Small assembly shops still lay glue by hand, and bead size and position vary with the operator. They need a three-axis desktop glue dispensing robot, bought from a dealer and set up by the operator. Paths must be taught at the machine, without a computer. It runs all day on an open indoor bench, where glue drips and is wiped off with alcohol.

The stop button must cut drive power until a deliberate reset. The tool must not sink when power fails. A starter holder for eight flat parts, 37.5 x 63.5 mm with 8 mm corner radii, comes with it.

This is a middle-priced product: cost matters, but not above a steady bead. The maker has machining, sheet-metal and assembly shops, and ordinary suppliers of castings, mouldings, profiles, coatings, electronics and motion parts.

| Need | Target or limit |
|---|---|
| Volume | 400 a year |
| Working travel | 300 x 300 mm, 100 mm vertical |
| Speed | 500 mm/s level, 300 mm/s vertical |
| Load | work 8 kg, tool 2 kg |
| Work and holder under the raised needle | at least 90 mm high |
| Starter holder to dispensing head, when loading | at least 50 mm, level |
| Repeatability | 0.05 mm |
| Size with all movement, without leads | 650 wide, 630 deep, 650 mm high |
| Mass | 40 kg, for two people to lift |
| Mains | 220 V, 200 W |
| Shop air | 0.4 to 0.6 MPa |
| Syringe | 30 cc, Luer lock, 25.4 mm barrel, 10.6 mm collar, 0.7 MPa at most |
| Accidental loads | 300 N on the stop button, 150 N by a hand on a level cover, 100 N sideways on the tool |

**Design reasoning**

**What has to move**

The needle does not touch the work, so, friction aside, the drives only accelerate mass and lift the tool. I allow 2.7 kg for the table and starter holder, which makes 10.7 kg with the work. The head is about 4.4 kg, or 6.4 kg with a 2 kg tool. These masses are estimates.

**Move the work or the bridge**

A moving bridge leaves the work still, but carries beam, columns and head: about 7.5 + 6.4 = 13.9 kg, and it must be driven evenly at both sides. A moving table is 10.7 kg at its worst, needs one drive and carries no cables.

An arm on one column would open the front and one side. With the head at the far end it puts 63 N x 375 mm = 24 N m on a single foot. I choose a fixed bridge with a moving table; the cross slide and vertical slide are on the bridge.

**Travel sets the frame**

Across, the head needs 150 mm each way, 3 mm to the bumper, 47 mm of half slider and 25 mm of bumper and spacer. Doubled, that is 450 mm between the columns.

Fore and aft, 300 mm is centred on the needle. The starter holder would then stop only 31 mm from the clamp screw's head, so the table runs 30 mm further forward and leaves 61 mm. With 3 mm at each end, a 98 mm carriage, two bumpers and a spacer, the end blocks stand 464 mm apart.

**Belts rather than screws**

At 500 mm/s a screw of 10 mm lead turns at 3,000 rpm, where a stepper has little torque left. A 20-tooth pulley of 3 mm pitch moves 60 mm a turn and needs 500 rpm. At 6,400 steps a turn, one step is 0.0094 mm.

| Axis | Running torque / pulley radius | Force | Use |
|---|---|---|---|
| Table | 0.6 N m / 9.55 mm | about 60 N | 10.7 kg at 5.6 m/s²; full speed in 22 mm |
| Cross | 0.6 N m / 9.55 mm | about 60 N | 6.4 kg at 9 m/s² |
| Vertical | 0.45 N m / 7.64 mm | about 58 N | 28 N of weight; 30 N left to accelerate |

A spring would balance only one tool weight. A spring-applied motor brake of 0.6 N m holds 78 N at the belt against 28 N, whatever the tool.

**One rail on each axis**

Two rails resist tilt better, but must be set parallel. Under the table I use one 15 mm rail with two ball blocks. With 80 N at the holder's edge, 122 mm from the rail, the roll moment is 9.8 N m, or 4.9 N m a block. The cross slide has the same rail size.

The vertical slide has a 12 mm rail with blocks 46 mm apart. A 100 N side push at the syringe seat acts 175 mm below their middle: 100 x 175 / 46 + 50 = 430 N sideways on the worse block. It also acts about 84 mm ahead of the rail, which adds some 4 N m of roll to each.

**A beam that also houses its drive**

The beam is an H, 94 mm high and 110 mm deep. Rail and belt lie before its web, motor and cables behind. A box section would be stiffer in twist but would shut the drive in. The H resists twist by its two 4 mm flanges bending in opposite directions. With 63 N taken 150 mm ahead of the web, this estimate gives about 0.04 mm at the lowered needle. The web also bends locally under the rail, which adds to this. Both are the same on every cycle for a given tool and place.

Each column is a channel 22 x 110 mm with a 6 mm web. Over the 250 mm between base and beam, with both ends held, the pair sways about 0.016 mm under 60 N. Four M6 screws and two dowels join each end.

**Profiles, plate and sheet**

Castings would need patterns and more machining. Base sides, nose, table bed, table cover, columns, beam, head housing and front covers are long and constant in section, so they are 6063 extrusions. Eight dies serve them all, since both columns share one and the two ribbed covers another. Rail seats are milled after sawing.

Sliders, table and tool parts are milled from 6061 plate. Flat covers and brackets are laser-cut, and bent where needed. The starter holder is milled acetal, which is gentle on parts and can be changed without a mould.

**Keeping glue out**

The table's carriage passes under the skirts of a fixed cover, with 2 mm between, and two cheeks rise outside it. On bridge and head, blades pass above and below, or beside, a fixed front cover. These gaps shed drips but are not seals. Anodised, stainless and acetal faces stand alcohol; the paints and the other plastics must be tried with it.

**Syringe and air**

The barrel stands on a seat that takes its collar, so a new syringe returns to the same height. A clamp above takes the barrel, and a soft-tipped screw in each holds it. The regulator goes no higher than 0.7 MPa, the barrel's limit. A three-port valve vents the syringe when it is off.

**Stop circuit and leads**

Motion controller and pendant are bought as a set; motors, drivers, rails, belts and the 200 W supply are bought too. A small board carries a relay with force-guided contacts. Two 6 A contacts feed about 5 A to the drivers and valve. The stop button drops the relay, and only the reset button restores it.

Cross and vertical leads climb inside the left column. Those for the head go on through a drag chain with the air tube. Inlet, supply, front panel, rear panel and right deck each have an earth stud in the floor.

**Assembly and service**

The electrics go onto the open floor first. Sides are pushed onto dowelled cross members, and the complete table drive is set down between them. Left column, beam and right column follow endwise, so nothing is forced between fixed faces. Head, chain, air box and decks come next, then the table and tool.

Each belt is clamped at the bench and goes on with its idler; a jack screw then tensions it. The two belts of the vertical slide share one clamp, one idler and one jack screw. The table cover slides out to the rear.

**Check against the brief**

- Volume: profiles, plate and sheet suit 400 a year; the cost is not worked out and needs quotes before release.
- Travel: met, 300 x 300 x 100 mm, with 3 mm to every bumper.
- Speed and load: met by estimate, with running torque taken as half the holding torque; this and the heat over a full day are to be tested.
- Work height: met, 107 mm from bare table to raised needle.
- Loading gap: met, 61 mm.
- Repeatability: to be tested; belt stretch and friction add to the 0.0094 mm step.
- Size: met, about 608 wide, about 560 deep and 581 mm high. With the head at the far right, the drag chain's loop overhangs the right column by about 25 mm. At the rear end of travel the holder overhangs the rear panel by about 10 mm.
- Mass: met by estimate, 35.6 kg.
- Mains: met by estimate, 5.5 A x 24 V = 132 W from the supply, or about 155 W from the mains at 85% efficiency.
- Air and syringe: met; the regulator stops at the barrel's 0.7 MPa, and the holders take barrel and collar with 0.2 mm of play.
- Taught paths: met, by pendant.
- Setting up: mains, air and pendant plug in; the operator's manual is still to be written.
- Starter holder: met, eight pockets of 38 x 64 mm with 7 mm corner radii.
- Stop and reset: met in the circuit; the relay's ratings and pins must be checked against its data sheet before boards are ordered.
- Tool held without power: met once the brake has closed, 78 N against 28 N. Any sinking before that is to be measured, and the drivers kept live longer if there is some. A single belt that broke would still let it fall, needle first, so two belts of 5 mm run side by side on the same pulleys, in place of one of 10 mm. Both are cut from one sleeve, to share the pull. Before release each has to be proved alone with a 2 kg tool, brake stops included. A first break stays hidden behind the front cover, so the manual must have that cover taken off and both belts looked at every month.
- 300 N on the stop button: to be tested. Taken as a strip 53 mm long and 53 mm wide, less the hole, and hinged at its ends, the 3 mm wall sees about 86 MPa.
- 150 N on a cover: to be tested. The table cover bends about 1.5 mm of its 2 mm gap. If its end screws slip, it first drops 0.5 mm onto the end blocks, which leaves almost nothing. The end blocks must be raised to carry it, or the cover made stiffer.
- 100 N on the tool: to be tested. The cross motor holds 1.2 N m / 9.55 mm = 126 N when powered, but the push can slacken one run of the belt, which is set to 50 N. Whether teeth then jump must be worked out, and the tension raised if so. Without power the head slides to its bumper.

Two more points stay open. Table and cross slide have no brakes, so after a stop the loaded table can coast into its bumpers with up to 1.3 J. What the bumpers can take, and the danger to a hand, must be worked out before release; if that energy is too much for either, these axes need brakes. The flat cross members also bend: with the loaded table at the rear, the rear one carries 144 N and sags about 0.13 mm if its ends are taken as hinged. As the front one lifts, the table drops about 0.19 mm there and about 0.08 mm under the needle, which changes the needle gap with heavy work. The members must be made deeper, or be shown stiff enough as bolted.

design.py (build123d, millimetres) builds the pieces and their assembly, and ends with product, the parts list, where each made piece names the folder of its shop programs. Part 1 of 3:

FILE: design.py
"""Three-axis desktop glue dispensing robot, 300 x 300 x 100 mm of travel."""

import math
from collections import defaultdict, namedtuple
from functools import partial

from build123d import *


# Threads: pitch, clearance hole, counterbore (diameter, depth), and heads (diameter, height, key)
PITCH = {3: 0.5, 4: 0.7, 5: 0.8, 6: 1.0, 8: 1.25}
CLEAR = {3: 3.4, 4: 4.5, 5: 5.5, 6: 6.6, 8: 9.0}
COUNTERBORE = {3: (6.2, 3.5), 4: (8.0, 4.5), 5: (9.5, 5.5), 6: (11, 7)}
CAP_HEAD = {3: (5.5, 3, 2.5), 4: (7, 4, 3), 5: (8.5, 5, 4), 6: (10, 6, 5)}
BUTTON_HEAD = {3: (5.7, 1.65, 2), 4: (7.6, 2.2, 2.5)}
NUT = {3: (5.5, 2.4), 4: (7, 5), 5: (8, 6.2), 8: (13, 6.8)}  # M4 and M5 have a nylon insert
WASHER_T, WAVE_T, LUG_T, LUG_L = 1, 0.5, 0.8, 16
DOWEL_D, DOWEL_IN, DOWEL_SLOT = 5, 10, 8  # ISO 2338 m6: diameter, pressed length, and the slot that takes the second of a pair
DOWEL_TIGHT, DOWEL_FREE = DOWEL_D - 0.02, DOWEL_D + 0.03
CLINCH = {3: (4.2, 6.3, 1.5), 4: (5.4, 7.9, 2)}  # hole, body, height
CLINCH_HOLE, GROMMET_HOLE, CABLE_HOLE, LEAD_HOLE = CLINCH[3][0], 12, 22, 9
THIN, SHEET, FLOOR_T, PLATE = 1.21, 1.52, 3.04, 8

# Base
BASE_X, BASE_REAR, BASE_LOW, DECK = 225, 545, 25, 130
NOSE_REAR, NOSE_FLAT, NOSE_TOP, NOSE_LOW, NOSE_STEP, NOSE_WALL = 57, 37, 92, 55, 10, 3
NOSE = [(NOSE_REAR, DECK), (NOSE_FLAT, DECK), (0, NOSE_TOP), (0, NOSE_LOW), (NOSE_STEP, NOSE_LOW), (NOSE_STEP, BASE_LOW), (NOSE_REAR, BASE_LOW)]
SLOPE = math.degrees(math.atan2(DECK - NOSE_TOP, NOSE_FLAT))
CONSOLE = Pos(0, NOSE_FLAT / 2, (DECK + NOSE_TOP) / 2) * Rot(SLOPE, 0, 0)
MANUAL_X, RESET_X, STOP_X, START_X = (25 + 48.5 * k for k in range(4))
BUTTON_D, STOP_D = 19, 22
ROCKER_AT, ROCKER_CUT, CUT_CORNER = (153, NOSE_STEP, 40), (28, 22), 1.25
SOCKET_AT, SOCKET_CUT, SOCKET_SCREWS = (-162, NOSE_STEP, 38), (19.6, 11.4), 25  # D-sub, shell E
TRIM_T = 7
PANEL_X = BASE_X - TRIM_T
NOSE_PORTS = [(6, 62, 45), (6.5, 89, -20), (40, 124, -70)]  # y, z, way of the slit
SIDE_W, SIDE_WALL, SIDE_L = 24, 3, BASE_REAR - NOSE_REAR
SIDE_MID = (BASE_REAR + NOSE_REAR) / 2
STRIP_IN, STRIP_W = 14.5, 9
SIDE_BANDS, BAND_T = (48, 90.5), 15
FLOOR_TOP, FLOOR_FRONT = 28, 31
FLOOR_SCREW_X, FLOOR_SCREW_Y = 211, [SIDE_MID + 110 * k for k in range(-2, 3)]
CORNER_BAR, CORNER_L, CORNER_SCREWS = (22.225, 15.875), 66, 20
CORNER_AT = (PANEL_X - CORNER_BAR[0] / 2, NOSE_REAR - CORNER_BAR[1] / 2, sum(SIDE_BANDS) / 2)
CROSS_BAR, CROSS_Y, CROSS_SCREWS, BED_SCREW_X, BED_DOWEL_X = (38.1, 19.05), (145, 375), 22, 30, 43
CROSS_L = 2 * (BASE_X - SIDE_W)
FEET = [(x, y) for x in (-174, 174) for y in (57, 505)]
DECK_IN, DECK_OUT, DECK_L, DECK_LIP = 51, BASE_X - SIDE_W - 0.3, SIDE_L - 0.4, 16
DECK_MID = BASE_REAR - DECK_L / 2
DECK_SCREW_X, DECK_SCREW_Y, DECK_TIE = 56.5, (-210, -70, 70, 210), (180, DECK - 10)
FAN_AT, FAN_SCREWS = (-100, 72), 50  # 60 mm fan
INLET_AT, INLET_CUT, INLET_SCREWS = (140, 70), (27.5, 31.5), 36  # IEC 60320 C14
PANEL_EARTH, NOSE_EARTH = (75, 60), (110, 22)
MAINS_PINS, WIRE_CLAMP_H = (14, 3), 11  # pitch of live and neutral, and their height over the middle of the inlet

# Electrics on the floor
SUPPLY_AT, SUPPLY_SCREWS = (132, 280), (50, 150)
DRIVER_X, DRIVER_Y, DRIVER_SCREWS = -157, {"Y": 159, "X": 287, "Z": 415}, 112
CONTROLLER_AT, CONTROLLER_SCREWS = (5, 170), (90, 150)
BOARD_AT, BOARD, BOARD_SCREWS = (0, 312), (120, 90, 1.6), (110, 80)
BOARD_PLUGS = {"supply": (41, 36), "Y": (-42, 36), "X": (-27, 36), "Z": (-12, 36),
               "valve": (-45, -37), "signals": (-28, -37), "brake": (-10, -37), "reset": (4, -37), "stop": (16, -37), "controller": (28, -37), "fan": (43, -37)}
STANDOFF_L = 10
FLOOR_EARTHS = {"inlet": (140, 456, 90), "rear": (120, 444, 180), "front": (140, 432, 270), "supply": (160, 444, 0), "deck": (135, 62, 180)}  # x, y, way of the lug
BOARD_LOW = FLOOR_TOP - FLOOR_T + STANDOFF_L
SERVICE_LOOP, MAINS_LOOP, FAN_LOOP = 60, (488, 417), (400, 440)  # width and ends: the wired rear panel comes off by 100
DECK_LOOP = (100, 275, 106)  # the turn of the deck's earth lead, which follows the deck out to the rear

# Bridge
COLUMN_T, COLUMN_FRONT, COLUMN_D, BEAM_TOP = 22, 425, 110, 474
COLUMN_MID, COLUMN_OUT = COLUMN_FRONT + COLUMN_D / 2, BASE_X + COLUMN_T
COLUMN_WEB, COLUMN_WALL, COLUMN_BOLTS, COLUMN_DOWELS = 6, 10, (452, 508), (441, 519)
COLUMN_SEAM = 33
COLUMN_SCREWS = [(COLUMN_MID + y, 106 + 107 * k) for k in range(4) for y in (-50, 50)]
CABLE_Y, CABLE_LOW, CABLE_HIGH, VALVE_LEAD = 495, 69, 398, (486, 190)
HALF, WALL, WEB = 47, 4, 6  # beam and Z housing: half width, side wall, web
BEAM_MID, BEAM_DEEP = BEAM_TOP - HALF, 36
BEAM_WEB = COLUMN_FRONT + BEAM_DEEP
BEAM_PORTS = [(v, w) for v in (-40, 40) for w in (-1.5, -55)]
BEAM_DOWELS = [(-13, -2), (-40, -46)]
COVER_HALF, COVER_FLAT, COVER_H, COVER_SCREWS, COVER_SCREW_X = 37, 30, 6, 19, 240.5
SLIDER_LOW, BLADE = 26, (38, 42)
SLIDER_TOP = SLIDER_LOW + PLATE
X_SLIDER_L, X_CHEEK, X_CHEEK_OUT, X_CHEEK_SCREWS = 94, 12, 51, (66, 91)

# Head
HEAD_X, HEAD_LOW, HEAD_TOP, HEAD_DEEP, HEAD_BACK = -141, 283, 581, 48, 474
HEAD_REAR = BEAM_WEB - (BEAM_DEEP + 1 + X_CHEEK)
HEAD_WEB = HEAD_REAR - WEB
HEAD_PORTS = [(v, w) for v in (-42, 42) for w in (-1, 20)]
HEAD_LEAD, HOOD_LEAD = (-33, 558), (-28, 555)
HOOD_H, HOOD_SCREWS = 92, [(x, y) for x in (-38.5, 38.5) for y in (431, 457)]
Z_CHEEK_L, Z_CHEEK, Z_CHEEK_SCREWS = 56, 8, (33, 90)
Z_SLIDER_L, Z_CHEEK_UP = 76, 5  # the plate behind the cover, and how far the cheeks stand above its middle
Z_BLADES = (-Z_CHEEK_L / 2 - Z_CHEEK_UP, Z_CHEEK_L / 2 - Z_CHEEK_UP)
TOOL_BACK = HEAD_WEB - (HEAD_DEEP + 1 + Z_CHEEK)
TOOL_EDGE = [(50, 500), (50, 368), (21, 337), (15, 291)]
TOOL_SPARES = [(0, 424), (-18, 354), (18, 354)]
SYRINGE_OUT, BARREL_D, COLLAR_D, HOLDER_T = 30, 25.4, 10.6, 10  # 30 cc barrel with Luer lock
SYRINGE_Y = TOOL_BACK - PLATE - SYRINGE_OUT
HOLDER_PLAY, HOLDER_LEAD_IN = 0.2, 0.8
TIP_SCREW_L, TIP, TIP_SQUEEZE = 5, (3, 3), 0.5  # with its head seated, a clamp screw presses its soft tip on with 35 N
TIP_REACH = TIP_SCREW_L + TIP[1] - TIP_SQUEEZE
Holder = namedtuple("Holder", "z half grips screws")
CLAMP, SEAT = Holder(381, 18, BARREL_D, 13.5), Holder(298, 14, COLLAR_D, 9)
BARREL_LOW, BARREL_L, NEEDLE_L = SEAT.z + HOLDER_T / 2, 96, 35

# Table
TABLE_Y, BED_WEB, BED_IN, BED_L = 131, 106, 50, 487
Y_COVER_HALF, Y_COVER_TOP, Y_COVER_H, Y_COVER_L, Y_COVER_T = 58, 157, 15, 484, 2
Y_PORT, Y_CAP_SCREW, Y_CAP_H = (53.5, 152.5), (44, 137.5), 25
END_T, END_SCREWS, CROSS_LOW = 10, 76, BED_WEB - WEB - CROSS_BAR[1]
SCREW_RELIEF = (8, 1.5)  # under the carriage, over the heads of the deck screws
SADDLE_L, CHEEK_X, CHEEK_T, CHEEK_H, CHEEK_SCREWS = 98, 65, 10, 20, 44
TABLE, TABLE_SCREWS, TABLE_GRID, DOWEL_X = (196, 136, 10), 82, (40, 38), 67
TABLE_LOW = BED_WEB + SLIDER_TOP + CHEEK_H
FIXTURE, FENCE, FENCE_LEGS, TRAY_PLAY, TRAY_LEAD_IN = (226, 190, 10), 10, (66, 50), 0.4, 1
PLUNGER, PLUNGERS_LONG, PLUNGER_SHORT = (5, 6), (32, 46), 28  # they press the tray to the front with 40 N and to the right with 20 N
PLUNGER_DRILL = PLUNGER[1] + 1.5 * PITCH[PLUNGER[0]]  # depth of the tap drill, whose point stays inside the fence
FIXTURE_SCREWS, FENCE_SCREWS = (4 * TABLE_GRID[0], 3 * TABLE_GRID[1]), [(20, 5), (58, 5), (5, 43)]
WASHER_SEAT = (10.5, 6)  # wave washers follow the creep of the acetal
POCKETS_X, POCKET_Y, POCKET, GROOVE_X, GROOVE_W = (22, 74), 41, (38, 64, 3), 48, 9

# Drives. Each axis has its own frame: X from the motor to the idler, Y across, Z up from the web
Rail = namedtuple("Rail", "w h length pitch holes screw sunk seat block block_screws blocks")
RAIL_15 = Rail(15, 12.5, 440, 60, 8, 4, 5.3, 2, (56.8, 34, 24), 26, (-29, 29))
LONG_RAIL_15 = RAIL_15._replace(length=480)
RAIL_12 = Rail(12, 8, 220, 25, 9, 3, 4.5, 4, (45.4, 27, 13), 20, (-23, 23))
Drive = namedtuple("Drive", "name frame guide rail_middle rail belt teeth width span carriage clamp flag switch bumpers")
X_MOTOR, Y_MOTOR, Z_MOTOR, Z_SLIDER = -178, 499, 524, 478
X_AXIS = Drive("X", Plane((X_MOTOR, BEAM_WEB, BEAM_MID), (1, 0, 0), (0, -1, 0)).location, RAIL_15, -X_MOTOR, -20, 11, 20, 15, 381, HEAD_X - X_MOTOR, 11, -38, (-20, 29), (6,))
Y_AXIS = Drive("Y", Plane((0, Y_MOTOR, BED_WEB), (0, -1, 0), (0, 0, 1)).location, LONG_RAIL_15, Y_MOTOR - SIDE_MID, -9, 22, 20, 15, 408, Y_MOTOR - TABLE_Y, 0, 33, (411, -37), (-35, 17))
Z_AXIS = Drive("Z", Plane((HEAD_X, HEAD_WEB, Z_MOTOR), (0, 0, -1), (0, -1, 0)).location, RAIL_12, 92, -20, 11, 16, 10, 210, Z_MOTOR - Z_SLIDER + Z_CHEEK_UP, 20, -8, (24, 31), (18,))
RANGE = {"X": (-12, 294), "Y": (-3, 333), "Z": (-94, 12)}  # the rated travel and 3 to each bumper; the table comes 30 further forward for loading
SHOULDER, SHOULDER_W, RIB_W = 1.5, 4, 11  # the shoulders that locate rails and blocks; the rail's rib reaches under the motor screws
BUMPER, BUMPER_W, SPACERS = (15, 10), SLIDER_LOW + PLATE / 2, {"X": 15, "Y": 10, "Z": 40}
MOTOR_SQUARE, MOTOR_SCREWS, MOTOR_PILOT, MOTOR_FLANGE, SHAFT_D, SHAFT_L, SHAFT_FLAT = 56.4, 47.14, 38.1, 5, 8, 21, 0.5  # NEMA 23
MOTOR_L, Z_MOTOR_L, BRAKE, SET_SCREW_L = 56, 50, (44, 30), 4
MOTOR_FACE, MOTOR_SEAT = 0.5 - WEB, (60, 65, 8.5)  # a milled seat in the back of the web: the belt's middle lies 15.5 from the motor's face
BELT_PITCH, BELT_BACK, BELT_TOOTH, BELT_MID, PULLEY_RIM = 3, 1.23, 1.17, 10, 3.3  # HTD 3M
BELTS = {"X": (0,), "Y": (0,), "Z": (-2.75, 2.75)}  # places across the pulley; Z has two belts, so that one is left if the other breaks
IDLER_TEETH, IDLER_W, IDLER_BORE = 20, 18, 5
TUG_T, TUG_W, TUG_TAIL, TUG_LEG, TUG_H = 1.9, 12.5, 8, 15, 16  # the tensioner under the idler pin
TUG_GROOVE, TUG_CORNER, TUG_SLOT = (-15, 26, 12.9, 3), 5, (13.3, 5.3)  # from, to, width, depth; the pin's stud slides 4 each way
JACK_W, JACK_OUT = 8, 28  # the jack screw: height over the web, and from the idler to the seat of its head
PIN_SEAT = TUG_T - TUG_GROOVE[3]
IDLER_LOW = BELT_MID - IDLER_W / 2 - PIN_SEAT
JOURNAL_D = IDLER_BORE - 0.01  # g7
PIN_AF, PIN_STUD, PIN_COLLAR, PIN_SHOULDER, PIN_TOP, CLIP_GROOVE = 12.7, 14, 1.5, 7, 22.5, (3.2, 0.65)  # DIN 6799 3.2
CLIP_LOW = IDLER_LOW + IDLER_W + 0.1
GRIP_L, GRIP_H, GRIP_T, JAW_T, GRIP_SCREWS, JAW_SCREWS, JAW_SCREW_DOWN, JAW_SUNK = 30, 24, 8, 6, 22, 9, 4, 3.5
GRIP_HEEL, GRIP_GAP, JAW_GROOVE, JAW_GROOVES = 7.5, 1.1, (1.9, 1.25, 0.8), 11  # the gap squeezes the back of the belt by a tenth; half a groove at each end
SWITCH_SCREWS, SWITCH_T, FLAG_SCREWS, FLAG_FOOT, FLAG_L = 16, 4, 10, 7.5, 20

# Drag chain, 15 x 30 inside
LINK, LINK_H, LINK_W, LINK_TURN = 22.5, 20, 40, 30
CHAIN_Y, CHAIN_X, CHAIN_LOWER, CHAIN_UPPER, CHAIN_HOLE = 500, -93, 8, 9, (-137, 499)
CHAIN_FOOT, CHAIN_SCREWS = LINK_H / 2 + 0.2, (25.5, 9)
CHAIN_LINES = {"brake": (-11, 3), "switch": (-6, 3), "motor": (0, 5), "air": (9, 6)}  # place across the chain, and diameter
CHAIN_BEND = 180 // LINK_TURN
CHAIN_LOW = BEAM_TOP + CHAIN_FOOT
CHAIN_HIGH = CHAIN_LOW + LINK / math.tan(math.radians(LINK_TURN / 2))
BRACKET_W, BRACKET_SCREWS = 48, [(Z_AXIS.belt + x, 547) for x in (-19, 19)]

# Air box
BOX_W, BOX_H, BOX_FRONT = 86, 187, 418
BOX_D = 122
BOX_AT = (-COLUMN_OUT - SHEET - BOX_W / 2, BOX_FRONT, BEAM_TOP)
GAUGE_DOWN, REGULATOR_DOWN = 57, 132
VALVE_AT, VALVE_PORTS, VALVE_SCREWS = (5, 27), 27, 44
BOX_LEADS = [(2, 82), (20, 82)]
COUPLING_SCREWS = 12
COUPLING_LOW = (COLUMN_SCREWS[0][0] - COLUMN_MID, COLUMN_SCREWS[0][1] - COUPLING_SCREWS)
LID_SCREWS = [(10 - BOX_W / 2, y) for y in (25, BOX_D - 25)]

# Pendant
PENDANT_AT, PENDANT_T = (-173, 62, DECK), 28
PENDANT_EDGE = [(39, 0), (41, 92), (56, 112), (56, 192)]
PENDANT_SLACK = (-140, -50, 520)  # the lead is 1.5 m long; sides and end of its loop under the base

UP, DOWN, RIGHT, LEFT, REAR, FRONT = (0, 0, 1), (0, 0, -1), (1, 0, 0), (-1, 0, 0), (0, 1, 0), (0, -1, 0)
BOTH = (-1, 1)
ABOVE, BELOW = (Align.CENTER, Align.CENTER, Align.MIN), (Align.CENTER, Align.CENTER, Align.MAX)
CUT = Mode.SUBTRACT


# Features

Bore = namedtuple("Bore", "kind at way d depth")
HOLE_TABLE = []  # the machined holes, in the order in which they are drawn


def grid(dx, dy, z=0, x=0, y=0):
    """The corners of a dx by dy pattern about x, y; two points if one size is 0."""
    return sorted({(x + i * dx / 2, y + j * dy / 2, z) for i in BOTH for j in BOTH})


def facing(points, way):
    return [Plane(p, z_dir=way).location for p in points]


def block(x0, x1, y0, y1, z0, z1, mode=Mode.ADD):
    with Locations(((x0 + x1) / 2, (y0 + y1) / 2, (z0 + z1) / 2)):
        Box(abs(x1 - x0), abs(y1 - y0), abs(z1 - z0), mode=mode)


def boss(points, way, d, length):
    with Locations(*facing(points, way)):
        Cylinder(d / 2, length, align=ABOVE)


def pierce(points, way, d, depth):
    with Locations(*facing(points, way)):
        Cylinder(d / 2, depth, align=BELOW, mode=CUT)


def drill(points, way, d, depth, kind="through"):
    """Holes into the face that looks along way."""
    pierce(points, way, d, depth)
    HOLE_TABLE.extend(Bore(kind, tuple(p), tuple(way), d, depth) for p in points)


def tap(points, way, m, depth):
    drill(points, way, m, depth, "tap")


def tap_blind(points, way, m, depth):
    drill(points, way, m, depth, "blind tap")
    pierce(points, way, m - PITCH[m], depth + 2 * PITCH[m])


def tap_port(points, way, m, depth):
    drill(points, way, m, depth, "port")


def drill_point(points, way, d, depth):
    """A drilled hole's end, 118 degrees."""
    pierce(points, way, d, depth)
    with Locations(*facing([Vector(p) - Vector(way) * depth for p in points], way)):
        Cone(0, d / 2, 0.3 * d, align=BELOW, mode=CUT)


def dowel_seats(points, way):
    """Blind holes that dowels are pressed into."""
    drill(points, way, DOWEL_TIGHT, DOWEL_IN + 1.5, "blind ream")
    drill_point(points, way, DOWEL_D - 0.2, DOWEL_IN + 1.5)


def dowel_pair(points, way, depth):
    """A reamed hole that locates, and a slot in line with it that clocks."""
    hole, slot = map(Vector, points)
    drill([hole], way, DOWEL_FREE, depth, "ream")
    slots(DOWEL_SLOT, DOWEL_FREE, -depth, 0, [(0, 0)], Plane(slot, slot - hole, way))


def counterbore(points, way, m, depth, sunk=None):
    drill(points, way, CLEAR[m], depth)
    drill(points, way, COUNTERBORE[m][0], sunk or COUNTERBORE[m][1], "counterbore")


def countersink(points, way, m, depth):
    """For ISO 10642 heads."""
    drill(points, way, CLEAR[m], depth)
    with Locations(*facing(points, way)):
        Cone(0, 1.12 * m, 1.12 * m, align=BELOW, mode=CUT)
    HOLE_TABLE.extend(Bore("countersink", tuple(p), tuple(way), 2.24 * m, 1.12 * m) for p in points)


def turned(*outline, mode=Mode.ADD):
    """Revolves (radius, height) points about Z."""
    with BuildSketch(Plane.XZ) as half:
        Polygon(*outline, align=None)
    revolve(half.sketch, Axis.Z, mode=mode)


def hexagon(af, z0, z1, mode=Mode.ADD):
    with BuildSketch(Plane.XY.offset(z0)) as outline:
        RegularPolygon(af / 2, 6, major_radius=False)
    extrude(outline.sketch, z1 - z0, mode=mode)


def pad(w, h, r, z0, z1, at=((0, 0),), plane=Plane.XY, mode=Mode.ADD):
    """Rounded rectangles on a plane, from z0 to z1 along its normal."""
    with BuildSketch(plane.offset(z0)) as outline:
        with Locations(*[p[:2] for p in at]):
            RectangleRounded(w, h, r)
    extrude(outline.sketch, z1 - z0, mode=mode)


def slots(length, width, z0, z1, at, plane=Plane.XY, turn=0):
    with BuildSketch(plane.offset(z0)) as outline:
        with Locations(*[p[:2] for p in at]):
            SlotOverall(length, width, rotation=turn)
    extrude(outline.sketch, z1 - z0, mode=CUT)


def folded(plane, path, t, z0, z1):
    """Sheet along a middle line, bent at an inside radius of one thickness."""
    with BuildSketch(plane.offset(z0)) as section:
        with BuildLine():
            FilletPolyline(*path, radius=1.5 * t)
        trace(line_width=t)
    extrude(section.sketch, z1 - z0, dir=plane.z_dir)


def area(x0, x1, y0, y1, r=0, mode=Mode.ADD):
    with Locations(((x0 + x1) / 2, (y0 + y1) / 2)):
        if r:
            RectangleRounded(abs(x1 - x0), abs(y1 - y0), r, mode=mode)
        else:
            Rectangle(abs(x1 - x0), abs(y1 - y0), mode=mode)


def screw_port(x, y, m, slit, wall=0):
    """An extruded port at the core size of its thread, open toward the angle slit."""
    core = m - PITCH[m]
    with Locations(Pos(x, y) * Rot(0, 0, slit)):
        if wall:
            Circle(core / 2 + wall)
        Circle(core / 2, mode=CUT)
        Rectangle(core / 2 + (wall or 4) + 0.5, 0.55 * core, align=(Align.MIN, Align.CENTER), mode=CUT)


def symmetric(edge):
    return [*edge, *[(-x, y) for x, y in reversed(edge)]]


# Hole patterns of a drive

def root_radius(teeth):
    return teeth * BELT_PITCH / (2 * math.pi) - 0.38


def idler_at(axis):
    """The idler stands so that the clamped run of the belt is parallel to the rail."""
    return axis.span, axis.belt + root_radius(axis.teeth) - root_radius(IDLER_TEETH)


def rail_screws(guide, z, x=0, y=0):
    return [(x + guide.pitch * (k - (guide.holes - 1) / 2), y, z) for k in range(guide.holes)]


def block_screws(axis, z):
    return [p for u in axis.guide.blocks for p in grid(axis.guide.block_screws, axis.guide.block_screws, z, u, axis.rail)]


def grip_screws(axis, z):
    return grid(GRIP_SCREWS, 0, z, axis.clamp, axis.belt + root_radius(axis.teeth) + GRIP_T / 2)


def flag_screws(axis, z):
    return grid(FLAG_SCREWS, 0, z, axis.flag, axis.switch[1] - FLAG_FOOT)


def rail_rib(axis):
    area(axis.rail - axis.guide.w / 2 - 2, axis.rail + RIB_W, 0, axis.guide.seat + SHOULDER)


def motor_seat_at(axis):
    return 0, axis.belt + (MOTOR_SEAT[0] - MOTOR_SEAT[1]) / 2


def drive_seats(axis, u0, u1):
    """Rail seat with its shoulder, motor seat with its pilot bore, the tensioner's groove, and the holes for rail, motor and home switch."""
    guide, (u, v), (start, end, width, depth) = axis.guide, idler_at(axis), TUG_GROOVE
    block(u0, u1, axis.rail - guide.w / 2, axis.rail + RIB_W, guide.seat, guide.seat + SHOULDER, CUT)
    pad(*MOTOR_SEAT, -WEB, MOTOR_FACE, [motor_seat_at(axis)], mode=CUT)
    drill([(0, axis.belt, 0)], UP, MOTOR_PILOT + 0.1, WEB)
    for s, top in zip(BOTH, (guide.seat, guide.seat if axis is X_AXIS else 0)):
        tap(grid(MOTOR_SCREWS, 0, top, y=axis.belt + s * MOTOR_SCREWS / 2), UP, 4, top + WEB)
    pad(end - start, width, TUG_CORNER, -depth, 0, [(u + (start + end) / 2, v)], mode=CUT)
    slots(*TUG_SLOT, -WEB, 0, [(u, v)])
    tap(rail_screws(guide, guide.seat, axis.rail_middle, axis.rail), UP, guide.screw, guide.seat + WEB)
    tap(grid(SWITCH_SCREWS, 0, 0, *axis.switch), UP, 3, WEB)


def carriage_holes(axis):
    top = axis.guide.seat + axis.guide.block[2]
    counterbore(block_screws(axis, SLIDER_TOP), UP, axis.guide.screw, SLIDER_TOP - top, block_sunk(axis))
    counterbore(grip_screws(axis, SLIDER_TOP), UP, 3, PLATE)
    tap(flag_screws(axis, SLIDER_TOP), UP, 3, PLATE)


def block_sunk(axis):
    return 4 if axis is Z_AXIS else 4.5


# Base

def base_side_section():
    with BuildSketch(Plane.YZ) as section:
        area(-SIDE_W, 0, FLOOR_TOP, DECK)
        area(-TRIM_T, 0, BASE_LOW, FLOOR_TOP)
        fillet(section.vertices().group_by(Axis.X)[-1].sort_by(Axis.Y)[-1], 1)
        area(-SIDE_W - 6, -SIDE_W, DECK - SHEET - 3, DECK - SHEET)  # ledge for the deck
        levels = [FLOOR_TOP + 6, *[z + s * BAND_T / 2 for z in SIDE_BANDS for s in BOTH], DECK - 9]
        for low, high in zip(levels[::2], levels[1::2]):
            area(SIDE_WALL - SIDE_W, -SIDE_WALL, low, high, 2, CUT)
        area(-STRIP_IN - STRIP_W / 2, -STRIP_IN + STRIP_W / 2, DECK - 3, DECK, mode=CUT)
        area(-STRIP_IN - 6.5, -STRIP_IN + 6.5, DECK - 6, DECK - 2, 0.5, CUT)
        for z in SIDE_BANDS:
            screw_port(CORNER_AT[0] - BASE_X, z, 5, 180)
    return section.sketch


def base_side(hand):
    """Along X, its outer face at Y = 0."""
    def u(y):
        return hand * (SIDE_MID - y)
    with BuildPart() as side:
        extrude(base_side_section(), SIDE_L / 2, both=True)
        counterbore([(u(y + s * CROSS_SCREWS / 2), 0, SIDE_BANDS[1]) for y in CROSS_Y for s in BOTH], REAR, 6, SIDE_W)
        tap_blind([(u(y), 0, z) for y in COLUMN_BOLTS for z in SIDE_BANDS], REAR, 6, 11.5)
        drill([(u(y), 0, SIDE_BANDS[1]) for y in CROSS_Y], REAR, DOWEL_FREE, SIDE_W, "ream")
        dowel_seats([(u(y), 0, SIDE_BANDS[1]) for y in COLUMN_DOWELS], REAR)
        tap([(u(y), FLOOR_SCREW_X - BASE_X, FLOOR_TOP) for y in FLOOR_SCREW_Y], DOWN, 4, 6)
        for s in BOTH:
            tap_port([(s * SIDE_L / 2, CORNER_AT[0] - BASE_X, z) for z in SIDE_BANDS], (s, 0, 0), 5, 13)
        if hand < 0:
            drill([(u(CABLE_Y), 0, CABLE_LOW)], REAR, CABLE_HOLE, SIDE_W)
    return side.part


def make_right_base_side():
    return base_side(1)


def make_left_base_side():
    return base_side(-1)


def slot_strip_section():
    with BuildSketch(Plane.YZ) as section:
        area(0.1 - STRIP_W / 2, STRIP_W / 2 - 0.1, -6, 0)
        area(-6.1, 6.1, -3.5, -2.1)
        area(1.5 - STRIP_W / 2, STRIP_W / 2 - 1.5, -6, -1.4, mode=CUT)
    return section.sketch


def make_slot_strip():
    with BuildPart() as strip:
        extrude(slot_strip_section(), DECK_L / 2, both=True)
    return strip.part


def front_panel_section():
    with BuildSketch(Plane.YZ) as section:
        Polygon(*NOSE, align=None)
        offset(amount=-NOSE_WALL, kind=Kind.INTERSECTION, mode=CUT)
        area(FLOOR_FRONT - 1, NOSE_REAR, BASE_LOW, NOSE_TOP, mode=CUT)
        area(NOSE_REAR - NOSE_WALL, NOSE_REAR, NOSE_TOP, DECK - NOSE_WALL, mode=CUT)
        area(0, NOSE_PORTS[0][0], NOSE_LOW, NOSE_PORTS[0][1])
        for y, z, slit in NOSE_PORTS:
            screw_port(y, z, 4, slit, 2.8)
    return section.sketch


def make_front_panel():
    outward = Plane(CONSOLE).z_dir
    with BuildPart() as panel:
        extrude(front_panel_section(), PANEL_X, both=True)
        drill([(CONSOLE * Pos(x, 0)).position for x in (MANUAL_X, RESET_X, START_X)], outward, BUTTON_D + 0.2, NOSE_WALL)
        drill([(CONSOLE * Pos(STOP_X, 0)).position], outward, STOP_D + 0.3, NOSE_WALL)
        for (x, y, z), size in ((ROCKER_AT, ROCKER_CUT), (SOCKET_AT, SOCKET_CUT)):
            pad(*size, CUT_CORNER, -y - NOSE_WALL, -y, [(x, z)], Plane.XZ, CUT)
        tap([Vector(SOCKET_AT) + (s * SOCKET_SCREWS / 2, 0, 0) for s in BOTH], FRONT, 3, NOSE_WALL)
        drill([(*NOSE_EARTH, BASE_LOW)], DOWN, CLEAR[4], NOSE_WALL)
        for s in BOTH:
            tap_port([(s * PANEL_X, y, z) for y, z, _ in NOSE_PORTS], (s, 0, 0), 4, 11)
    return panel.part


TRIM_SCREWS = [*[p[:2] for p in NOSE_PORTS], *[(CORNER_AT[1], CORNER_AT[2] + s * CORNER_SCREWS / 2) for s in BOTH]]


def corner_trim(hand):
    with BuildPart() as trim:
        with BuildSketch(Plane.YZ) as outline:
            Polygon(*NOSE, align=None)
            fillet(outline.vertices().sort_by_distance((NOSE_STEP, NOSE_LOW))[0], 2.2)
        extrude(amount=TRIM_T, dir=(hand, 0, 0))
        countersink([(hand * TRIM_T, y, z) for y, z in TRIM_SCREWS], (hand, 0, 0), 4, TRIM_T)
    return trim.part


def make_right_corner_trim():
    return corner_trim(1)


def make_left_corner_trim():
    return corner_trim(-1)


def make_corner_block():
    with BuildPart() as corner:
        Box(*CORNER_BAR, CORNER_L)
        drill([(0, -CORNER_BAR[1] / 2, z - CORNER_AT[2]) for z in SIDE_BANDS], FRONT, CLEAR[5], CORNER_BAR[1])
        tap_blind([(CORNER_BAR[0] / 2, 0, s * CORNER_SCREWS / 2) for s in BOTH], RIGHT, 4, 11)
    return corner.part


def make_cross_member():
    with BuildPart() as member:
        Box(CROSS_L, *CROSS_BAR)
        drill(grid(2 * BED_SCREW_X, 0, CROSS_BAR[1] / 2), UP, CLEAR[6], CROSS_BAR[1])
        tap_blind([(INLET_AT[0], 0, -CROSS_BAR[1] / 2)], DOWN, 3, 7)
        dowel_seats(grid(2 * BED_DOWEL_X, 0, CROSS_BAR[1] / 2), UP)
        for s in BOTH:
            tap_blind(grid(0, CROSS_SCREWS, x=s * CROSS_L / 2), (s, 0, 0), 6, 13)
            dowel_seats([(s * CROSS_L / 2, 0, 0)], (s, 0, 0))
    return member.part


def driver_screws(z):
    return [p for y in DRIVER_Y.values() for p in grid(0, DRIVER_SCREWS, z, DRIVER_X, y)]


def board_screws(z):
    return grid(*CONTROLLER_SCREWS, z, *CONTROLLER_AT) + grid(*BOARD_SCREWS, z, *BOARD_AT)


def floor_screws(z):
    return [(s * FLOOR_SCREW_X, y, z) for s in BOTH for y in FLOOR_SCREW_Y]


def make_floor_plate():
    with BuildPart() as floor:
        block(0.5 - PANEL_X, PANEL_X - 0.5, FLOOR_FRONT, BASE_REAR - 0.5, -FLOOR_T, 0)
        pierce(floor_screws(0) + grid(*SUPPLY_SCREWS, 0, *SUPPLY_AT), UP, CLEAR[4] + 0.3, FLOOR_T)
        pierce([(x, y, 0) for x, y in FEET], UP, CLEAR[8], FLOOR_T)
        slots(60, 4, -FLOOR_T, 0, [(85 + 10 * k, 120) for k in range(10)], turn=90)  # air inlet
        drill(board_screws(0), UP, CLINCH_HOLE, FLOOR_T)
        drill([(x, y, 0) for x, y, _ in FLOOR_EARTHS.values()], UP, 4, FLOOR_T)
        drill(driver_screws(0), UP, CLINCH[4][0], FLOOR_T)
    return floor.part


REAR_SCREWS = [(s * CORNER_AT[0], z) for s in BOTH for z in SIDE_BANDS]


def make_rear_panel():
    """Drawn flat, its inside up."""
    with BuildPart() as panel:
        pad(2 * BASE_X, DECK - BASE_LOW, 2, -SHEET, 0, [(0, (DECK + BASE_LOW) / 2)])
        pierce([(x, z, 0) for x, z in REAR_SCREWS], UP, CLEAR[5] + 0.5, SHEET)
        pierce([*grid(2 * DECK_TIE[0], 0, y=DECK_TIE[1]), (*PANEL_EARTH, 0)], UP, 4, SHEET)
        pierce(grid(FAN_SCREWS, FAN_SCREWS, 0, *FAN_AT), UP, CLEAR[4], SHEET)
        for k in range(-3, 4):
            slots(2 * math.sqrt(28**2 - (7 * k) ** 2), 4, -SHEET, 0, [(FAN_AT[0], FAN_AT[1] + 7 * k)])
        pad(*INLET_CUT, 2, -SHEET, 0, [INLET_AT], mode=CUT)
        pierce(grid(INLET_SCREWS, 0, 0, *INLET_AT), UP, CLEAR[3], SHEET)
    return panel.part


def make_deck():
    end, mid = (DECK_L - SHEET) / 2, -SHEET / 2
    lip_in, lip_out = DECK_IN + 15, DECK_OUT - 9
    with BuildPart() as deck:
        block(DECK_IN, DECK_OUT, -DECK_L / 2, DECK_L / 2, -SHEET, 0)
        for s in BOTH:  # bend reliefs
            block(lip_in - 1.6, lip_out + 1.6, s * DECK_L / 2, s * (DECK_L / 2 - 4), -SHEET, 0, CUT)
        folded(Plane.YZ, [(-end, -DECK_LIP), (-end, mid), (end, mid), (end, -DECK_LIP)], SHEET, lip_in, lip_out)
        pierce([(DECK_SCREW_X, y, 0) for y in DECK_SCREW_Y], UP, 3.8, SHEET)
        for s in BOTH:
            pierce([(DECK_TIE[0], s * DECK_L / 2, DECK_TIE[1] - DECK)], (0, s, 0), CLINCH_HOLE, SHEET)
    return deck.part


# Y axis

BED_ENDS = (Y_MOTOR - SIDE_MID - BED_L / 2, Y_MOTOR - SIDE_MID + BED_L / 2)
END_BLOCKS_Y = [SIDE_MID + s * (Y_COVER_L - END_T) / 2 for s in BOTH]
Y_LEAD = (Y_AXIS.switch[0] - 24, Y_AXIS.switch[1])


def y_bed_section():
    top = DECK - SHEET - BED_WEB
    with BuildSketch(Plane.YZ) as section:
        area(-BED_IN - 3.5, BED_IN + 3.5, -WEB, top)
        area(-BED_IN - 12, BED_IN + 12, top - 5, top)
        area(-BED_IN, BED_IN, 0, top + 2, 0.5, CUT)
        rail_rib(Y_AXIS)
    return section.sketch


def make_y_bed():
    with BuildPart() as bed:
        extrude(Pos(BED_ENDS[0], 0) * y_bed_section(), BED_L, dir=RIGHT)
        drive_seats(Y_AXIS, *BED_ENDS)
        tap([p for y in CROSS_Y for p in grid(0, 2 * BED_SCREW_X, x=Y_MOTOR - y)], UP, 6, WEB)
        drill([p for y in END_BLOCKS_Y for p in grid(0, END_SCREWS, x=Y_MOTOR - y)], UP, CLEAR[5], WEB)
        tap([(Y_MOTOR - DECK_MID - y, s * DECK_SCREW_X, DECK - SHEET - BED_WEB) for y in DECK_SCREW_Y for s in BOTH], UP, 3, 5)
        dowel_pair(grid(0, 2 * BED_DOWEL_X, -WEB, Y_MOTOR - CROSS_Y[1]), DOWN, WEB)
        drill([(*Y_LEAD, 0)], UP, LEAD_HOLE, WEB)
    return bed.part


def make_y_end_block():
    with BuildPart() as end:
        with BuildSketch(Plane.XZ):
            area(1 - BED_IN, BED_IN - 1, 0, Y_COVER_TOP - Y_COVER_T - BED_WEB - 0.5)
            area(Y_AXIS.rail - 19, Y_AXIS.rail + 19, -5, SLIDER_LOW + 2.5, 3.5, CUT)  # rail, block and grease nipple pass
        extrude(amount=END_T / 2, both=True)
        tap([(x, -END_T / 2, z) for x, z in [*[(v, BUMPER_W) for v in Y_AXIS.bumpers], *[(s * Y_CAP_SCREW[0], Y_CAP_SCREW[1] - BED_WEB) for s in BOTH]]], FRONT, 4, END_T)
        tap_blind(grid(END_SCREWS, 0), DOWN, 5, 12)
        counterbore([(Y_AXIS.belt, -END_T / 2, JACK_W)], FRONT, 3, END_T, Y_MOTOR - Y_AXIS.span - JACK_OUT - END_BLOCKS_Y[0] + END_T / 2)
    return end.part


def y_cover_section():
    with BuildSketch(Plane.YZ) as section:
        area(-Y_COVER_HALF, Y_COVER_HALF, -Y_COVER_H, 0)
        fillet(section.vertices().group_by(Axis.Y)[-1], 1)
        area(Y_COVER_T - Y_COVER_HALF, Y_COVER_HALF - Y_COVER_T, -Y_COVER_H, -Y_COVER_T, mode=CUT)
        for s in BOTH:
            area(s * Y_PORT[0], s * (Y_COVER_HALF - 1), Y_PORT[1] - Y_COVER_TOP, -1)
            screw_port(s * Y_PORT[0], Y_PORT[1] - Y_COVER_TOP, 3, -90 - 45 * s, 1.8)
    return section.sketch


def make_y_cover():
    with BuildPart() as cover:
        extrude(y_cover_section(), Y_COVER_L / 2, both=True)
        for s in BOTH:
            tap_port(grid(0, 2 * Y_PORT[0], Y_PORT[1] - Y_COVER_TOP, s * Y_COVER_L / 2), (s, 0, 0), 3, 7)
    return cover.part


def make_y_end_cap():
    with BuildPart() as cap:
        pad(2 * Y_COVER_HALF, Y_CAP_H, 1, 0, SHEET, [(0, -Y_CAP_H / 2)])
        pierce(grid(2 * Y_PORT[0], 0, SHEET, y=Y_PORT[1] - Y_COVER_TOP), UP, 3.6, SHEET)
        pierce(grid(2 * Y_CAP_SCREW[0], 0, SHEET, y=Y_CAP_SCREW[1] - Y_COVER_TOP), UP, CLEAR[4], SHEET)
    return cap.part


def make_y_carriage_plate():
    with BuildPart() as plate:
        pad(SADDLE_L, 2 * CHEEK_X + CHEEK_T, 1, SLIDER_LOW, SLIDER_TOP)
        carriage_holes(Y_AXIS)
        counterbore(grid(CHEEK_SCREWS, 2 * CHEEK_X, SLIDER_LOW), DOWN, 4, PLATE)
        with Locations(*grid(0, 2 * DECK_SCREW_X, SLIDER_LOW)):
            Box(SADDLE_L, *SCREW_RELIEF, align=ABOVE, mode=CUT)
    return plate.part


def make_saddle_cheek():
    with BuildPart() as cheek:
        pad(SADDLE_L, CHEEK_H, 0.5, -CHEEK_T / 2, CHEEK_T / 2, [(0, CHEEK_H / 2)], Plane.XZ)
        tap_blind(grid(TABLE_SCREWS, 0, CHEEK_H), UP, 5, 10)
        tap_blind(grid(CHEEK_SCREWS, 0), DOWN, 4, 10)
    return cheek.part


def make_table_plate():
    t = TABLE[2]
    with BuildPart() as table:
        with BuildSketch() as outline:
            Rectangle(*TABLE[:2])
            chamfer(outline.vertices(), 2)
        extrude(amount=t)
        counterbore(grid(2 * CHEEK_X, TABLE_SCREWS, t), UP, 5, t)
        tap([(TABLE_GRID[0] * (i - 2), TABLE_GRID[1] * (j - 1.5), t) for i in range(5) for j in range(4)], UP, 5, t)
        drill(grid(2 * DOWEL_X, 0, t), UP, DOWEL_TIGHT, t, "ream")
    return table.part


def make_fixture_plate():
    w, d, t = FIXTURE
    with BuildPart() as plate:
        pad(w, d, 1, 0, t)
        drill(grid(*FIXTURE_SCREWS, t), UP, CLEAR[5], t)
        drill(grid(*FIXTURE_SCREWS, t), UP, *WASHER_SEAT, "counterbore")
        drill([(-DOWEL_X, 0, t)], UP, DOWEL_FREE, t, "ream")
        slots(DOWEL_SLOT, DOWEL_D + 0.05, 0, t, [(DOWEL_X, 0)])
        counterbore([p for x, y in FENCE_SCREWS for p in grid(w - 2 * x, d - 2 * y)], DOWN, 3, t)
    return plate.part


PLUNGER_SEATS = (([(x, FENCE, 0) for x in PLUNGERS_LONG], REAR), ([(FENCE, PLUNGER_SHORT, 0)], RIGHT))


def make_fixture_corner():
    t = FIXTURE[2]
    with BuildPart() as corner:
        with BuildSketch() as outline:
            area(0, FENCE_LEGS[0], 0, FENCE)
            area(0, FENCE, 0, FENCE_LEGS[1])
            fillet(outline.vertices().sort_by_distance((FENCE, FENCE))[0], 3.5)
        extrude(amount=t / 2, both=True)
        tap([(x, y, t / 2) for x, y in [*FENCE_SCREWS, (FENCE / 2, FENCE / 2)]], UP, 3, t)
        for points, way in PLUNGER_SEATS:
            drill(points, way, *PLUNGER, "blind tap")
            drill_point(points, way, PLUNGER[0] - PITCH[PLUNGER[0]], PLUNGER_DRILL)
    return corner.part


def make_fixture_tray():
    w, d, t = FIXTURE[0] - 2 * FENCE - TRAY_PLAY, FIXTURE[1] - 2 * FENCE - TRAY_PLAY, FIXTURE[2]
    with BuildPart() as tray:
        pad(w, d, 4, 0, t)
        chamfer(tray.edges().group_by(Axis.Z)[0], TRAY_LEAD_IN)  # rides over the plungers
        for x, toward in zip(POCKETS_X, (-1, 1)):
            pad(*POCKET[:2], 7, t - POCKET[2], t, grid(2 * x, 2 * POCKET_Y), mode=CUT)
            slots(16, 10, t - 2 * POCKET[2], t - POCKET[2], grid(2 * (x + 12 * toward), 2 * POCKET_Y), turn=90)  # finger reliefs
        for s in BOTH:
            block(s * GROOVE_X - GROOVE_W / 2, s * GROOVE_X + GROOVE_W / 2, -d / 2, d / 2, t - POCKET[2], t, CUT)
    return tray.part


# Bridge

def beam_port_places():
    return [(BEAM_WEB - w, BEAM_MID + v) for v, w in BEAM_PORTS]


def beam_dowel_places():
    return [(BEAM_WEB - w, BEAM_MID + v) for v, w in BEAM_DOWELS]


def column_section(hand):
    with BuildSketch() as section:
        area(0, hand * COLUMN_T, -COLUMN_D / 2, COLUMN_D / 2, 0.5)
        area(hand * COLUMN_WEB, hand * (COLUMN_T + 4), COLUMN_WALL - COLUMN_D / 2, COLUMN_D / 2 - COLUMN_WALL, 2, CUT)  # cable way
        for s in BOTH:  # the lines down the inner face
            area(0, hand * 0.5, s * COLUMN_SEAM - 0.6, s * COLUMN_SEAM + 0.6, mode=CUT)
    return section.sketch


COLUMN_ENDS = (BASE_LOW, BEAM_TOP - SHEET)
X_LEAD = (BEAM_WEB - 5, BEAM_MID + X_AXIS.switch[1])


def column(hand):
    """Its inner face at X = 0."""
    inward, outward = (-hand, 0, 0), (hand, 0, 0)
    with BuildPart() as post:
        extrude(Pos(0, 0, COLUMN_ENDS[0]) * column_section(hand), COLUMN_ENDS[1] - COLUMN_ENDS[0], dir=UP)
        bolts = [(y, z) for y in COLUMN_BOLTS for z in SIDE_BANDS] + beam_port_places()
        drill([(0, y - COLUMN_MID, z) for y, z in bolts], inward, 7, COLUMN_WEB)
        dowel_pair([(0, y - COLUMN_MID, SIDE_BANDS[1]) for y in COLUMN_DOWELS], inward, COLUMN_WEB)
        dowel_pair([(0, y - COLUMN_MID, z) for y, z in beam_dowel_places()], inward, COLUMN_WEB)
        tap_blind([(0, BEAM_WEB - BUMPER_W - COLUMN_MID, BEAM_MID + v) for v in X_AXIS.bumpers], inward, 4, 8)
        tap_blind([(hand * COLUMN_T, y - COLUMN_MID, z) for y, z in COLUMN_SCREWS], outward, 4, 10)
        for s in BOTH:
            tap([(hand * (COVER_SCREW_X - BASE_X), s * COLUMN_D / 2, BEAM_MID + v * COVER_SCREWS) for v in BOTH], (0, s, 0), 4, COLUMN_WALL)
        tap_blind(grid(0, COLUMN_D - COLUMN_WALL, COLUMN_ENDS[1], hand * COLUMN_T / 2), UP, 3, 7)
        if hand < 0:
            drill([(0, CABLE_Y - COLUMN_MID, z) for z in (CABLE_LOW, CABLE_HIGH)], inward, CABLE_HOLE, COLUMN_WEB)
            drill([(0, X_LEAD[0] - COLUMN_MID, X_LEAD[1])], inward, LEAD_HOLE, COLUMN_WEB)
            tap_blind([(-COLUMN_T, *COUPLING_LOW)], outward, 4, 10)
        else:
            drill([(0, BEAM_WEB - JACK_W - COLUMN_MID, BEAM_MID + X_AXIS.belt)], inward, CLEAR[3], COLUMN_WEB)
    return post.part


def make_right_column():
    return column(1)


def make_left_column():
    return column(-1)


def column_cover(lead):
    with BuildPart() as cover:
        pad(COLUMN_D, BEAM_TOP - BASE_LOW, 1, 0, SHEET, [(0, (BEAM_TOP + BASE_LOW) / 2)])
        pierce([(y - COLUMN_MID, z, SHEET) for y, z in COLUMN_SCREWS], UP, CLEAR[4] + 0.3, SHEET)
        if lead:
            pierce([(VALVE_LEAD[0] - COLUMN_MID, VALVE_LEAD[1], SHEET)], UP, GROMMET_HOLE, SHEET)
            pierce([(*COUPLING_LOW, SHEET)], UP, CLEAR[4] + 0.3, SHEET)
    return cover.part


def make_right_column_cover():
    return column_cover(False)


def make_left_column_cover():
    return column_cover(True)


def make_column_cap():
    with BuildPart() as cap:
        pad(COLUMN_T - 0.4, COLUMN_D, 1, 0, SHEET)
        pierce(grid(0, COLUMN_D - COLUMN_WALL, SHEET), UP, CLEAR[3], SHEET)
    return cap.part


def beam_section():
    with BuildSketch(Plane.YZ) as section:
        area(-HALF, HALF, BEAM_DEEP - COLUMN_D, BEAM_DEEP, 0.5)
        area(WALL - HALF, HALF - WALL, 0, BEAM_DEEP + 2, mode=CUT)
        area(WALL - HALF, HALF - WALL, BEAM_DEEP - COLUMN_D - 4, -WEB, 2, CUT)
        rail_rib(X_AXIS)
        v, w = BEAM_DOWELS[1]
        area(1 - HALF, v + 4.5, w - 6, w + 4.5, 1)
        for v, w in BEAM_PORTS:
            area(v, math.copysign(HALF - 1, v), w - 4.5, w + 4.5)
            screw_port(v, w, 6, 90 + math.copysign(25 if w > -WEB else 90, v), 2)
    return section.sketch


BEAM_ENDS = (-BASE_X - X_MOTOR, BASE_X - X_MOTOR)
MOTOR_RELIEF = (70, HALF - WALL, BEAM_PORTS[3][1] + 5)  # length, side and depth of the gap in the rear port


def make_beam():
    with BuildPart() as beam:
        extrude(Pos(BEAM_ENDS[0], 0) * beam_section(), 2 * BASE_X, dir=RIGHT)
        drive_seats(X_AXIS, *BEAM_ENDS)
        pad(MOTOR_RELIEF[0], 20, 5, MOTOR_RELIEF[2] - 10, MOTOR_RELIEF[2], [(0, MOTOR_RELIEF[1] - 10)], mode=CUT)
        drill([(CHAIN_HOLE[0] - X_MOTOR, HALF, BEAM_WEB - CHAIN_HOLE[1])], REAR, CABLE_HOLE, WALL)
        tap([(CHAIN_X - CHAIN_SCREWS[0] - X_MOTOR, HALF, BEAM_WEB - CHAIN_Y + s * CHAIN_SCREWS[1] / 2) for s in BOTH], REAR, 3, WALL)
        for s, u in zip(BOTH, BEAM_ENDS):
            tap_port([(u, v, w) for v, w in BEAM_PORTS], (s, 0, 0), 6, 11.5)
            dowel_seats([(u, v, w) for v, w in BEAM_DOWELS], (s, 0, 0))
    return beam.part

def make_beam_back():
    with BuildPart() as back:
        pad(2 * COLUMN_OUT, 2 * HALF, 1, -SHEET, 0)
        pierce(grid(2 * COVER_SCREW_X, 2 * COVER_SCREWS), UP, 5, SHEET)
        slots(50, 4, -SHEET, 0, [(s * (X_MOTOR + 9 * k), 0) for k in range(-3, 4) for s in BOTH], turn=90)
    return back.part


def axis_cover_section():
    with BuildSketch(Plane.YZ) as section:
        Polygon(*symmetric([(COVER_HALF, 0), (COVER_HALF, 1), (COVER_FLAT, COVER_H)]), align=None)
        Polygon(*symmetric([(COVER_HALF - 2, 0), (COVER_FLAT - 0.6, COVER_H - 2)]), align=None, mode=CUT)
        for s in BOTH:
            area(s * COVER_SCREWS - 4, s * COVER_SCREWS + 4, 0, COVER_H - 1)  # ribs under the screws
        for k in range(-2, 3):
            area(5 * k - 0.6, 5 * k + 0.6, COVER_H - 0.4, COVER_H, mode=CUT)
    return section.sketch


def make_x_cover():
    with BuildPart() as cover:
        extrude(axis_cover_section(), COLUMN_OUT, both=True)
        drill(grid(2 * COVER_SCREW_X, 2 * COVER_SCREWS, COVER_H), UP, 5, COVER_H)
    return cover.part


def block_seat(axis):
    """The two edges of the rail blocks, and the height of their tops."""
    _, width, height = axis.guide.block
    return axis.rail - width / 2, axis.rail + width / 2, axis.guide.seat + height


def slider_body(axis, length, deep, cheek, out, u0, u1):
    """A plate with a seat and shoulder for the rail blocks, and two blades from u0 to u1 that pass the cover's edges and end in cheeks."""
    v0, v1, seat = block_seat(axis)
    block(-length / 2, length / 2, -BLADE[1], BLADE[1], SLIDER_LOW, SLIDER_TOP)
    block(-length / 2, length / 2, v0, v1, seat, SLIDER_TOP)
    block(-length / 2, length / 2, v1, v1 + SHOULDER_W, seat - SHOULDER, SLIDER_TOP)
    for s in BOTH:
        block(u0, u1, s * BLADE[0], s * BLADE[1], SLIDER_TOP, deep + 1)
        block(u0, u1, s * BLADE[0], s * out, deep + 1, deep + 1 + cheek)


def make_x_slider():
    top = BEAM_DEEP + 1 + X_CHEEK
    with BuildPart() as slider:
        slider_body(X_AXIS, X_SLIDER_L, BEAM_DEEP, X_CHEEK, X_CHEEK_OUT, -X_SLIDER_L / 2, X_SLIDER_L / 2)
        carriage_holes(X_AXIS)
        tap(grid(*X_CHEEK_SCREWS, top), UP, 5, X_CHEEK)
        drill(grid(0, X_CHEEK_SCREWS[1], top), UP, DOWEL_TIGHT, X_CHEEK, "ream")
    return slider.part


# Head

HOUSING_ENDS = (Z_MOTOR - HEAD_TOP + PLATE, Z_MOTOR - HEAD_LOW - PLATE)
HOUSING_SCREWS = grid(X_CHEEK_SCREWS[1], X_CHEEK_SCREWS[0], x=Z_MOTOR - BEAM_MID)


def z_housing_section():
    with BuildSketch(Plane.YZ) as section:
        area(-HALF, HALF, -WEB, HEAD_DEEP, 0.5)
        area(WALL - HALF, HALF - WALL, 0, HEAD_DEEP + 2, mode=CUT)
        rail_rib(Z_AXIS)
        for v, w in HEAD_PORTS:
            screw_port(v, w, 3, 90 + math.copysign(35 if w < 0 else 90, v), 2)
        for s in BOTH:
            for w in (8, 36):  # the lines down each side
                area(s * HALF, s * (HALF - 0.5), w - 0.75, w + 0.75, mode=CUT)
    return section.sketch


def make_z_housing():
    with BuildPart() as housing:
        extrude(Pos(HOUSING_ENDS[0], 0) * z_housing_section(), HOUSING_ENDS[1] - HOUSING_ENDS[0], dir=RIGHT)
        drive_seats(Z_AXIS, *HOUSING_ENDS)
        drill(HOUSING_SCREWS, UP, CLEAR[5], WEB)
        dowel_pair(grid(X_CHEEK_SCREWS[1], 0, -WEB, Z_MOTOR - BEAM_MID), DOWN, WEB)
        drill([(Z_MOTOR - HEAD_LEAD[1], HEAD_LEAD[0], 0)], UP, LEAD_HOLE, WEB)
        for s, u in zip(BOTH, HOUSING_ENDS):
            tap_port([(u, v, w) for v, w in HEAD_PORTS], (s, 0, 0), 3, 7)
    return housing.part


def make_z_slider():
    top = HEAD_DEEP + 1 + Z_CHEEK
    with BuildPart() as slider:
        slider_body(Z_AXIS, Z_SLIDER_L, HEAD_DEEP, Z_CHEEK, TOOL_EDGE[0][0], *Z_BLADES)
        carriage_holes(Z_AXIS)
        tap(grid(*Z_CHEEK_SCREWS, top, -Z_CHEEK_UP) + grid(0, Z_CHEEK_SCREWS[1], top, -Z_CHEEK_UP), UP, 4, Z_CHEEK)
    return slider.part


def make_z_cover():
    with BuildPart() as cover:
        extrude(axis_cover_section(), (HEAD_TOP - HEAD_LOW) / 2, both=True)
        countersink(grid(HEAD_TOP - HEAD_LOW - PLATE, 2 * COVER_SCREWS, COVER_H), UP, 3, COVER_H)
    return cover.part


def z_cap(rear, way):
    """Its origin on the housing's web, at the end face of the housing."""
    outer, outward = way * PLATE, (0, 0, way)
    with BuildPart() as cap:
        pad(2 * HALF, HEAD_DEEP + rear - HEAD_WEB, 1, min(0, outer), max(0, outer), [(0, (rear - HEAD_WEB - HEAD_DEEP) / 2)])
        counterbore([(v, -w, outer) for v, w in HEAD_PORTS], outward, 3, PLATE)
        tap([(v, -BUMPER_W, outer) for v in Z_AXIS.bumpers], outward, 4, PLATE)
        tap_blind(grid(2 * COVER_SCREWS, 0, outer / 2, y=-HEAD_DEEP), FRONT, 3, 7.5)
        if way > 0:
            counterbore([(x, y - HEAD_WEB, outer) for x, y in HOOD_SCREWS], UP, 3, PLATE)
        else:
            counterbore([(idler_at(Z_AXIS)[1], -JACK_W, outer)], DOWN, 3, PLATE, Z_MOTOR - Z_AXIS.span - JACK_OUT - HEAD_LOW)
    return cap.part


def make_z_top_cap():
    return z_cap(HEAD_BACK, 1)


def make_z_bottom_cap():
    return z_cap(HEAD_REAR, -1)


def make_z_motor_cover():
    """Its origin at the middle of its top rear edge."""
    side, mid, front, bend = HALF - THIN / 2, -THIN / 2, HEAD_REAR + 0.5 - HEAD_BACK, 2 * THIN
    with BuildPart() as cover:
        folded(Plane.XY, [(-side, front), (-side, mid), (side, mid), (side, front)], THIN, bend + 1 - HOOD_H, -bend - 1)
        folded(Plane.YZ, [(mid, -HOOD_H / 2), (mid, THIN / 2 - HOOD_H), (front, THIN / 2 - HOOD_H)], THIN, bend + 1 - HALF, HALF - bend - 1)
        for s in BOTH:
            folded(Plane.XZ, [(s * side, -20), (s * side, mid), (s * (HALF - 14), mid)], THIN, bend + 1, -front - 7)
        slots(28, 3.5, -HALF, HALF, [(-17 - 8 * k, -26) for k in range(5)], Plane.YZ, 90)
        pierce([(x, y - HEAD_BACK, 0) for x, y in HOOD_SCREWS], UP, CLINCH_HOLE, THIN)
        pierce([(x, 0, z - HEAD_TOP + PLATE) for x, z in BRACKET_SCREWS], REAR, CLINCH_HOLE, THIN)
        pierce([(HOOD_LEAD[0], 0, HOOD_LEAD[1] - HEAD_TOP + PLATE)], REAR, CABLE_HOLE, THIN)
        pierce([(Z_AXIS.belt, 0, Z_MOTOR - HEAD_TOP + PLATE)], REAR, BRAKE[0] + 2, THIN)
    return cover.part


def make_chain_bracket():
    shelf = CHAIN_HIGH - CHAIN_FOOT
    with BuildPart() as bracket:
        folded(Plane.YZ, [(SHEET / 2, -16), (SHEET / 2, -SHEET / 2), (CHAIN_Y + LINK_W / 2 - HEAD_BACK, -SHEET / 2)], SHEET, Z_AXIS.belt - BRACKET_W / 2, Z_AXIS.belt + BRACKET_W / 2)
        pierce([(Z_AXIS.belt, SHEET, Z_MOTOR - shelf)], REAR, BRAKE[0] + 2, SHEET)
        pierce([(x, SHEET, z - shelf) for x, z in BRACKET_SCREWS], REAR, 3.8, SHEET)
        pierce(grid(0, CHAIN_SCREWS[1], y=CHAIN_Y - HEAD_BACK), UP, CLINCH_HOLE, SHEET)
    return bracket.part


def make_tool_plate():
    """Drawn flat, its front up, about the middle of the Z slider's cheeks."""
    with BuildPart() as plate:
        with BuildSketch() as outline:
            Polygon(*symmetric([(x, z - Z_SLIDER) for x, z in reversed(TOOL_EDGE)]), align=None)
            fillet(outline.vertices().group_by(Axis.Y)[1], 8)
        extrude(amount=PLATE)
        drill([(s * Z_CHEEK_SCREWS[1] / 2, Z_CHEEK_SCREWS[0] * (0.5 - k), 0) for s in BOTH for k in range(4)], DOWN, CLEAR[4], PLATE)
        tap([(x, z - Z_SLIDER, 0) for x, z in TOOL_SPARES], DOWN, 4, PLATE)
        countersink([p for h in (CLAMP, SEAT) for p in grid(2 * h.screws, 0, y=h.z - Z_SLIDER)], DOWN, 4, PLATE)
    return plate.part


def holder(h):
    nose, bore = h.grips / 2 + TIP_REACH, h.grips + HOLDER_PLAY
    with BuildPart() as ring:
        with BuildSketch() as outline:
            area(-h.half, h.half, -nose, SYRINGE_OUT)
            chamfer(outline.vertices().group_by(Axis.Y)[0], h.half / 2)
        extrude(amount=HOLDER_T / 2, both=True)
        drill([(0, 0, HOLDER_T / 2)], UP, bore, HOLDER_T)
        chamfer(ring.edges().filter_by(GeomType.CIRCLE).sort_by(Axis.Z)[-1], HOLDER_LEAD_IN)
        tap_blind(grid(2 * h.screws, 0, y=SYRINGE_OUT), REAR, 4, 9.5)
        tap([(0, -nose, 0)], FRONT, 4, TIP_REACH + 0.5)
    return ring.part


def make_syringe_clamp():
    return holder(CLAMP)


def make_syringe_seat():
    return holder(SEAT)


def stud_outline(m, length):
    """A threaded end below Z = 0, with its chamfer and relief."""
    neck = m / 2 - 0.7 * PITCH[m]
    return [(0, -length), (m / 2 - 0.5, -length), (m / 2, 0.5 - length), (m / 2, -1.6), (neck, -1.6), (neck, 0)]
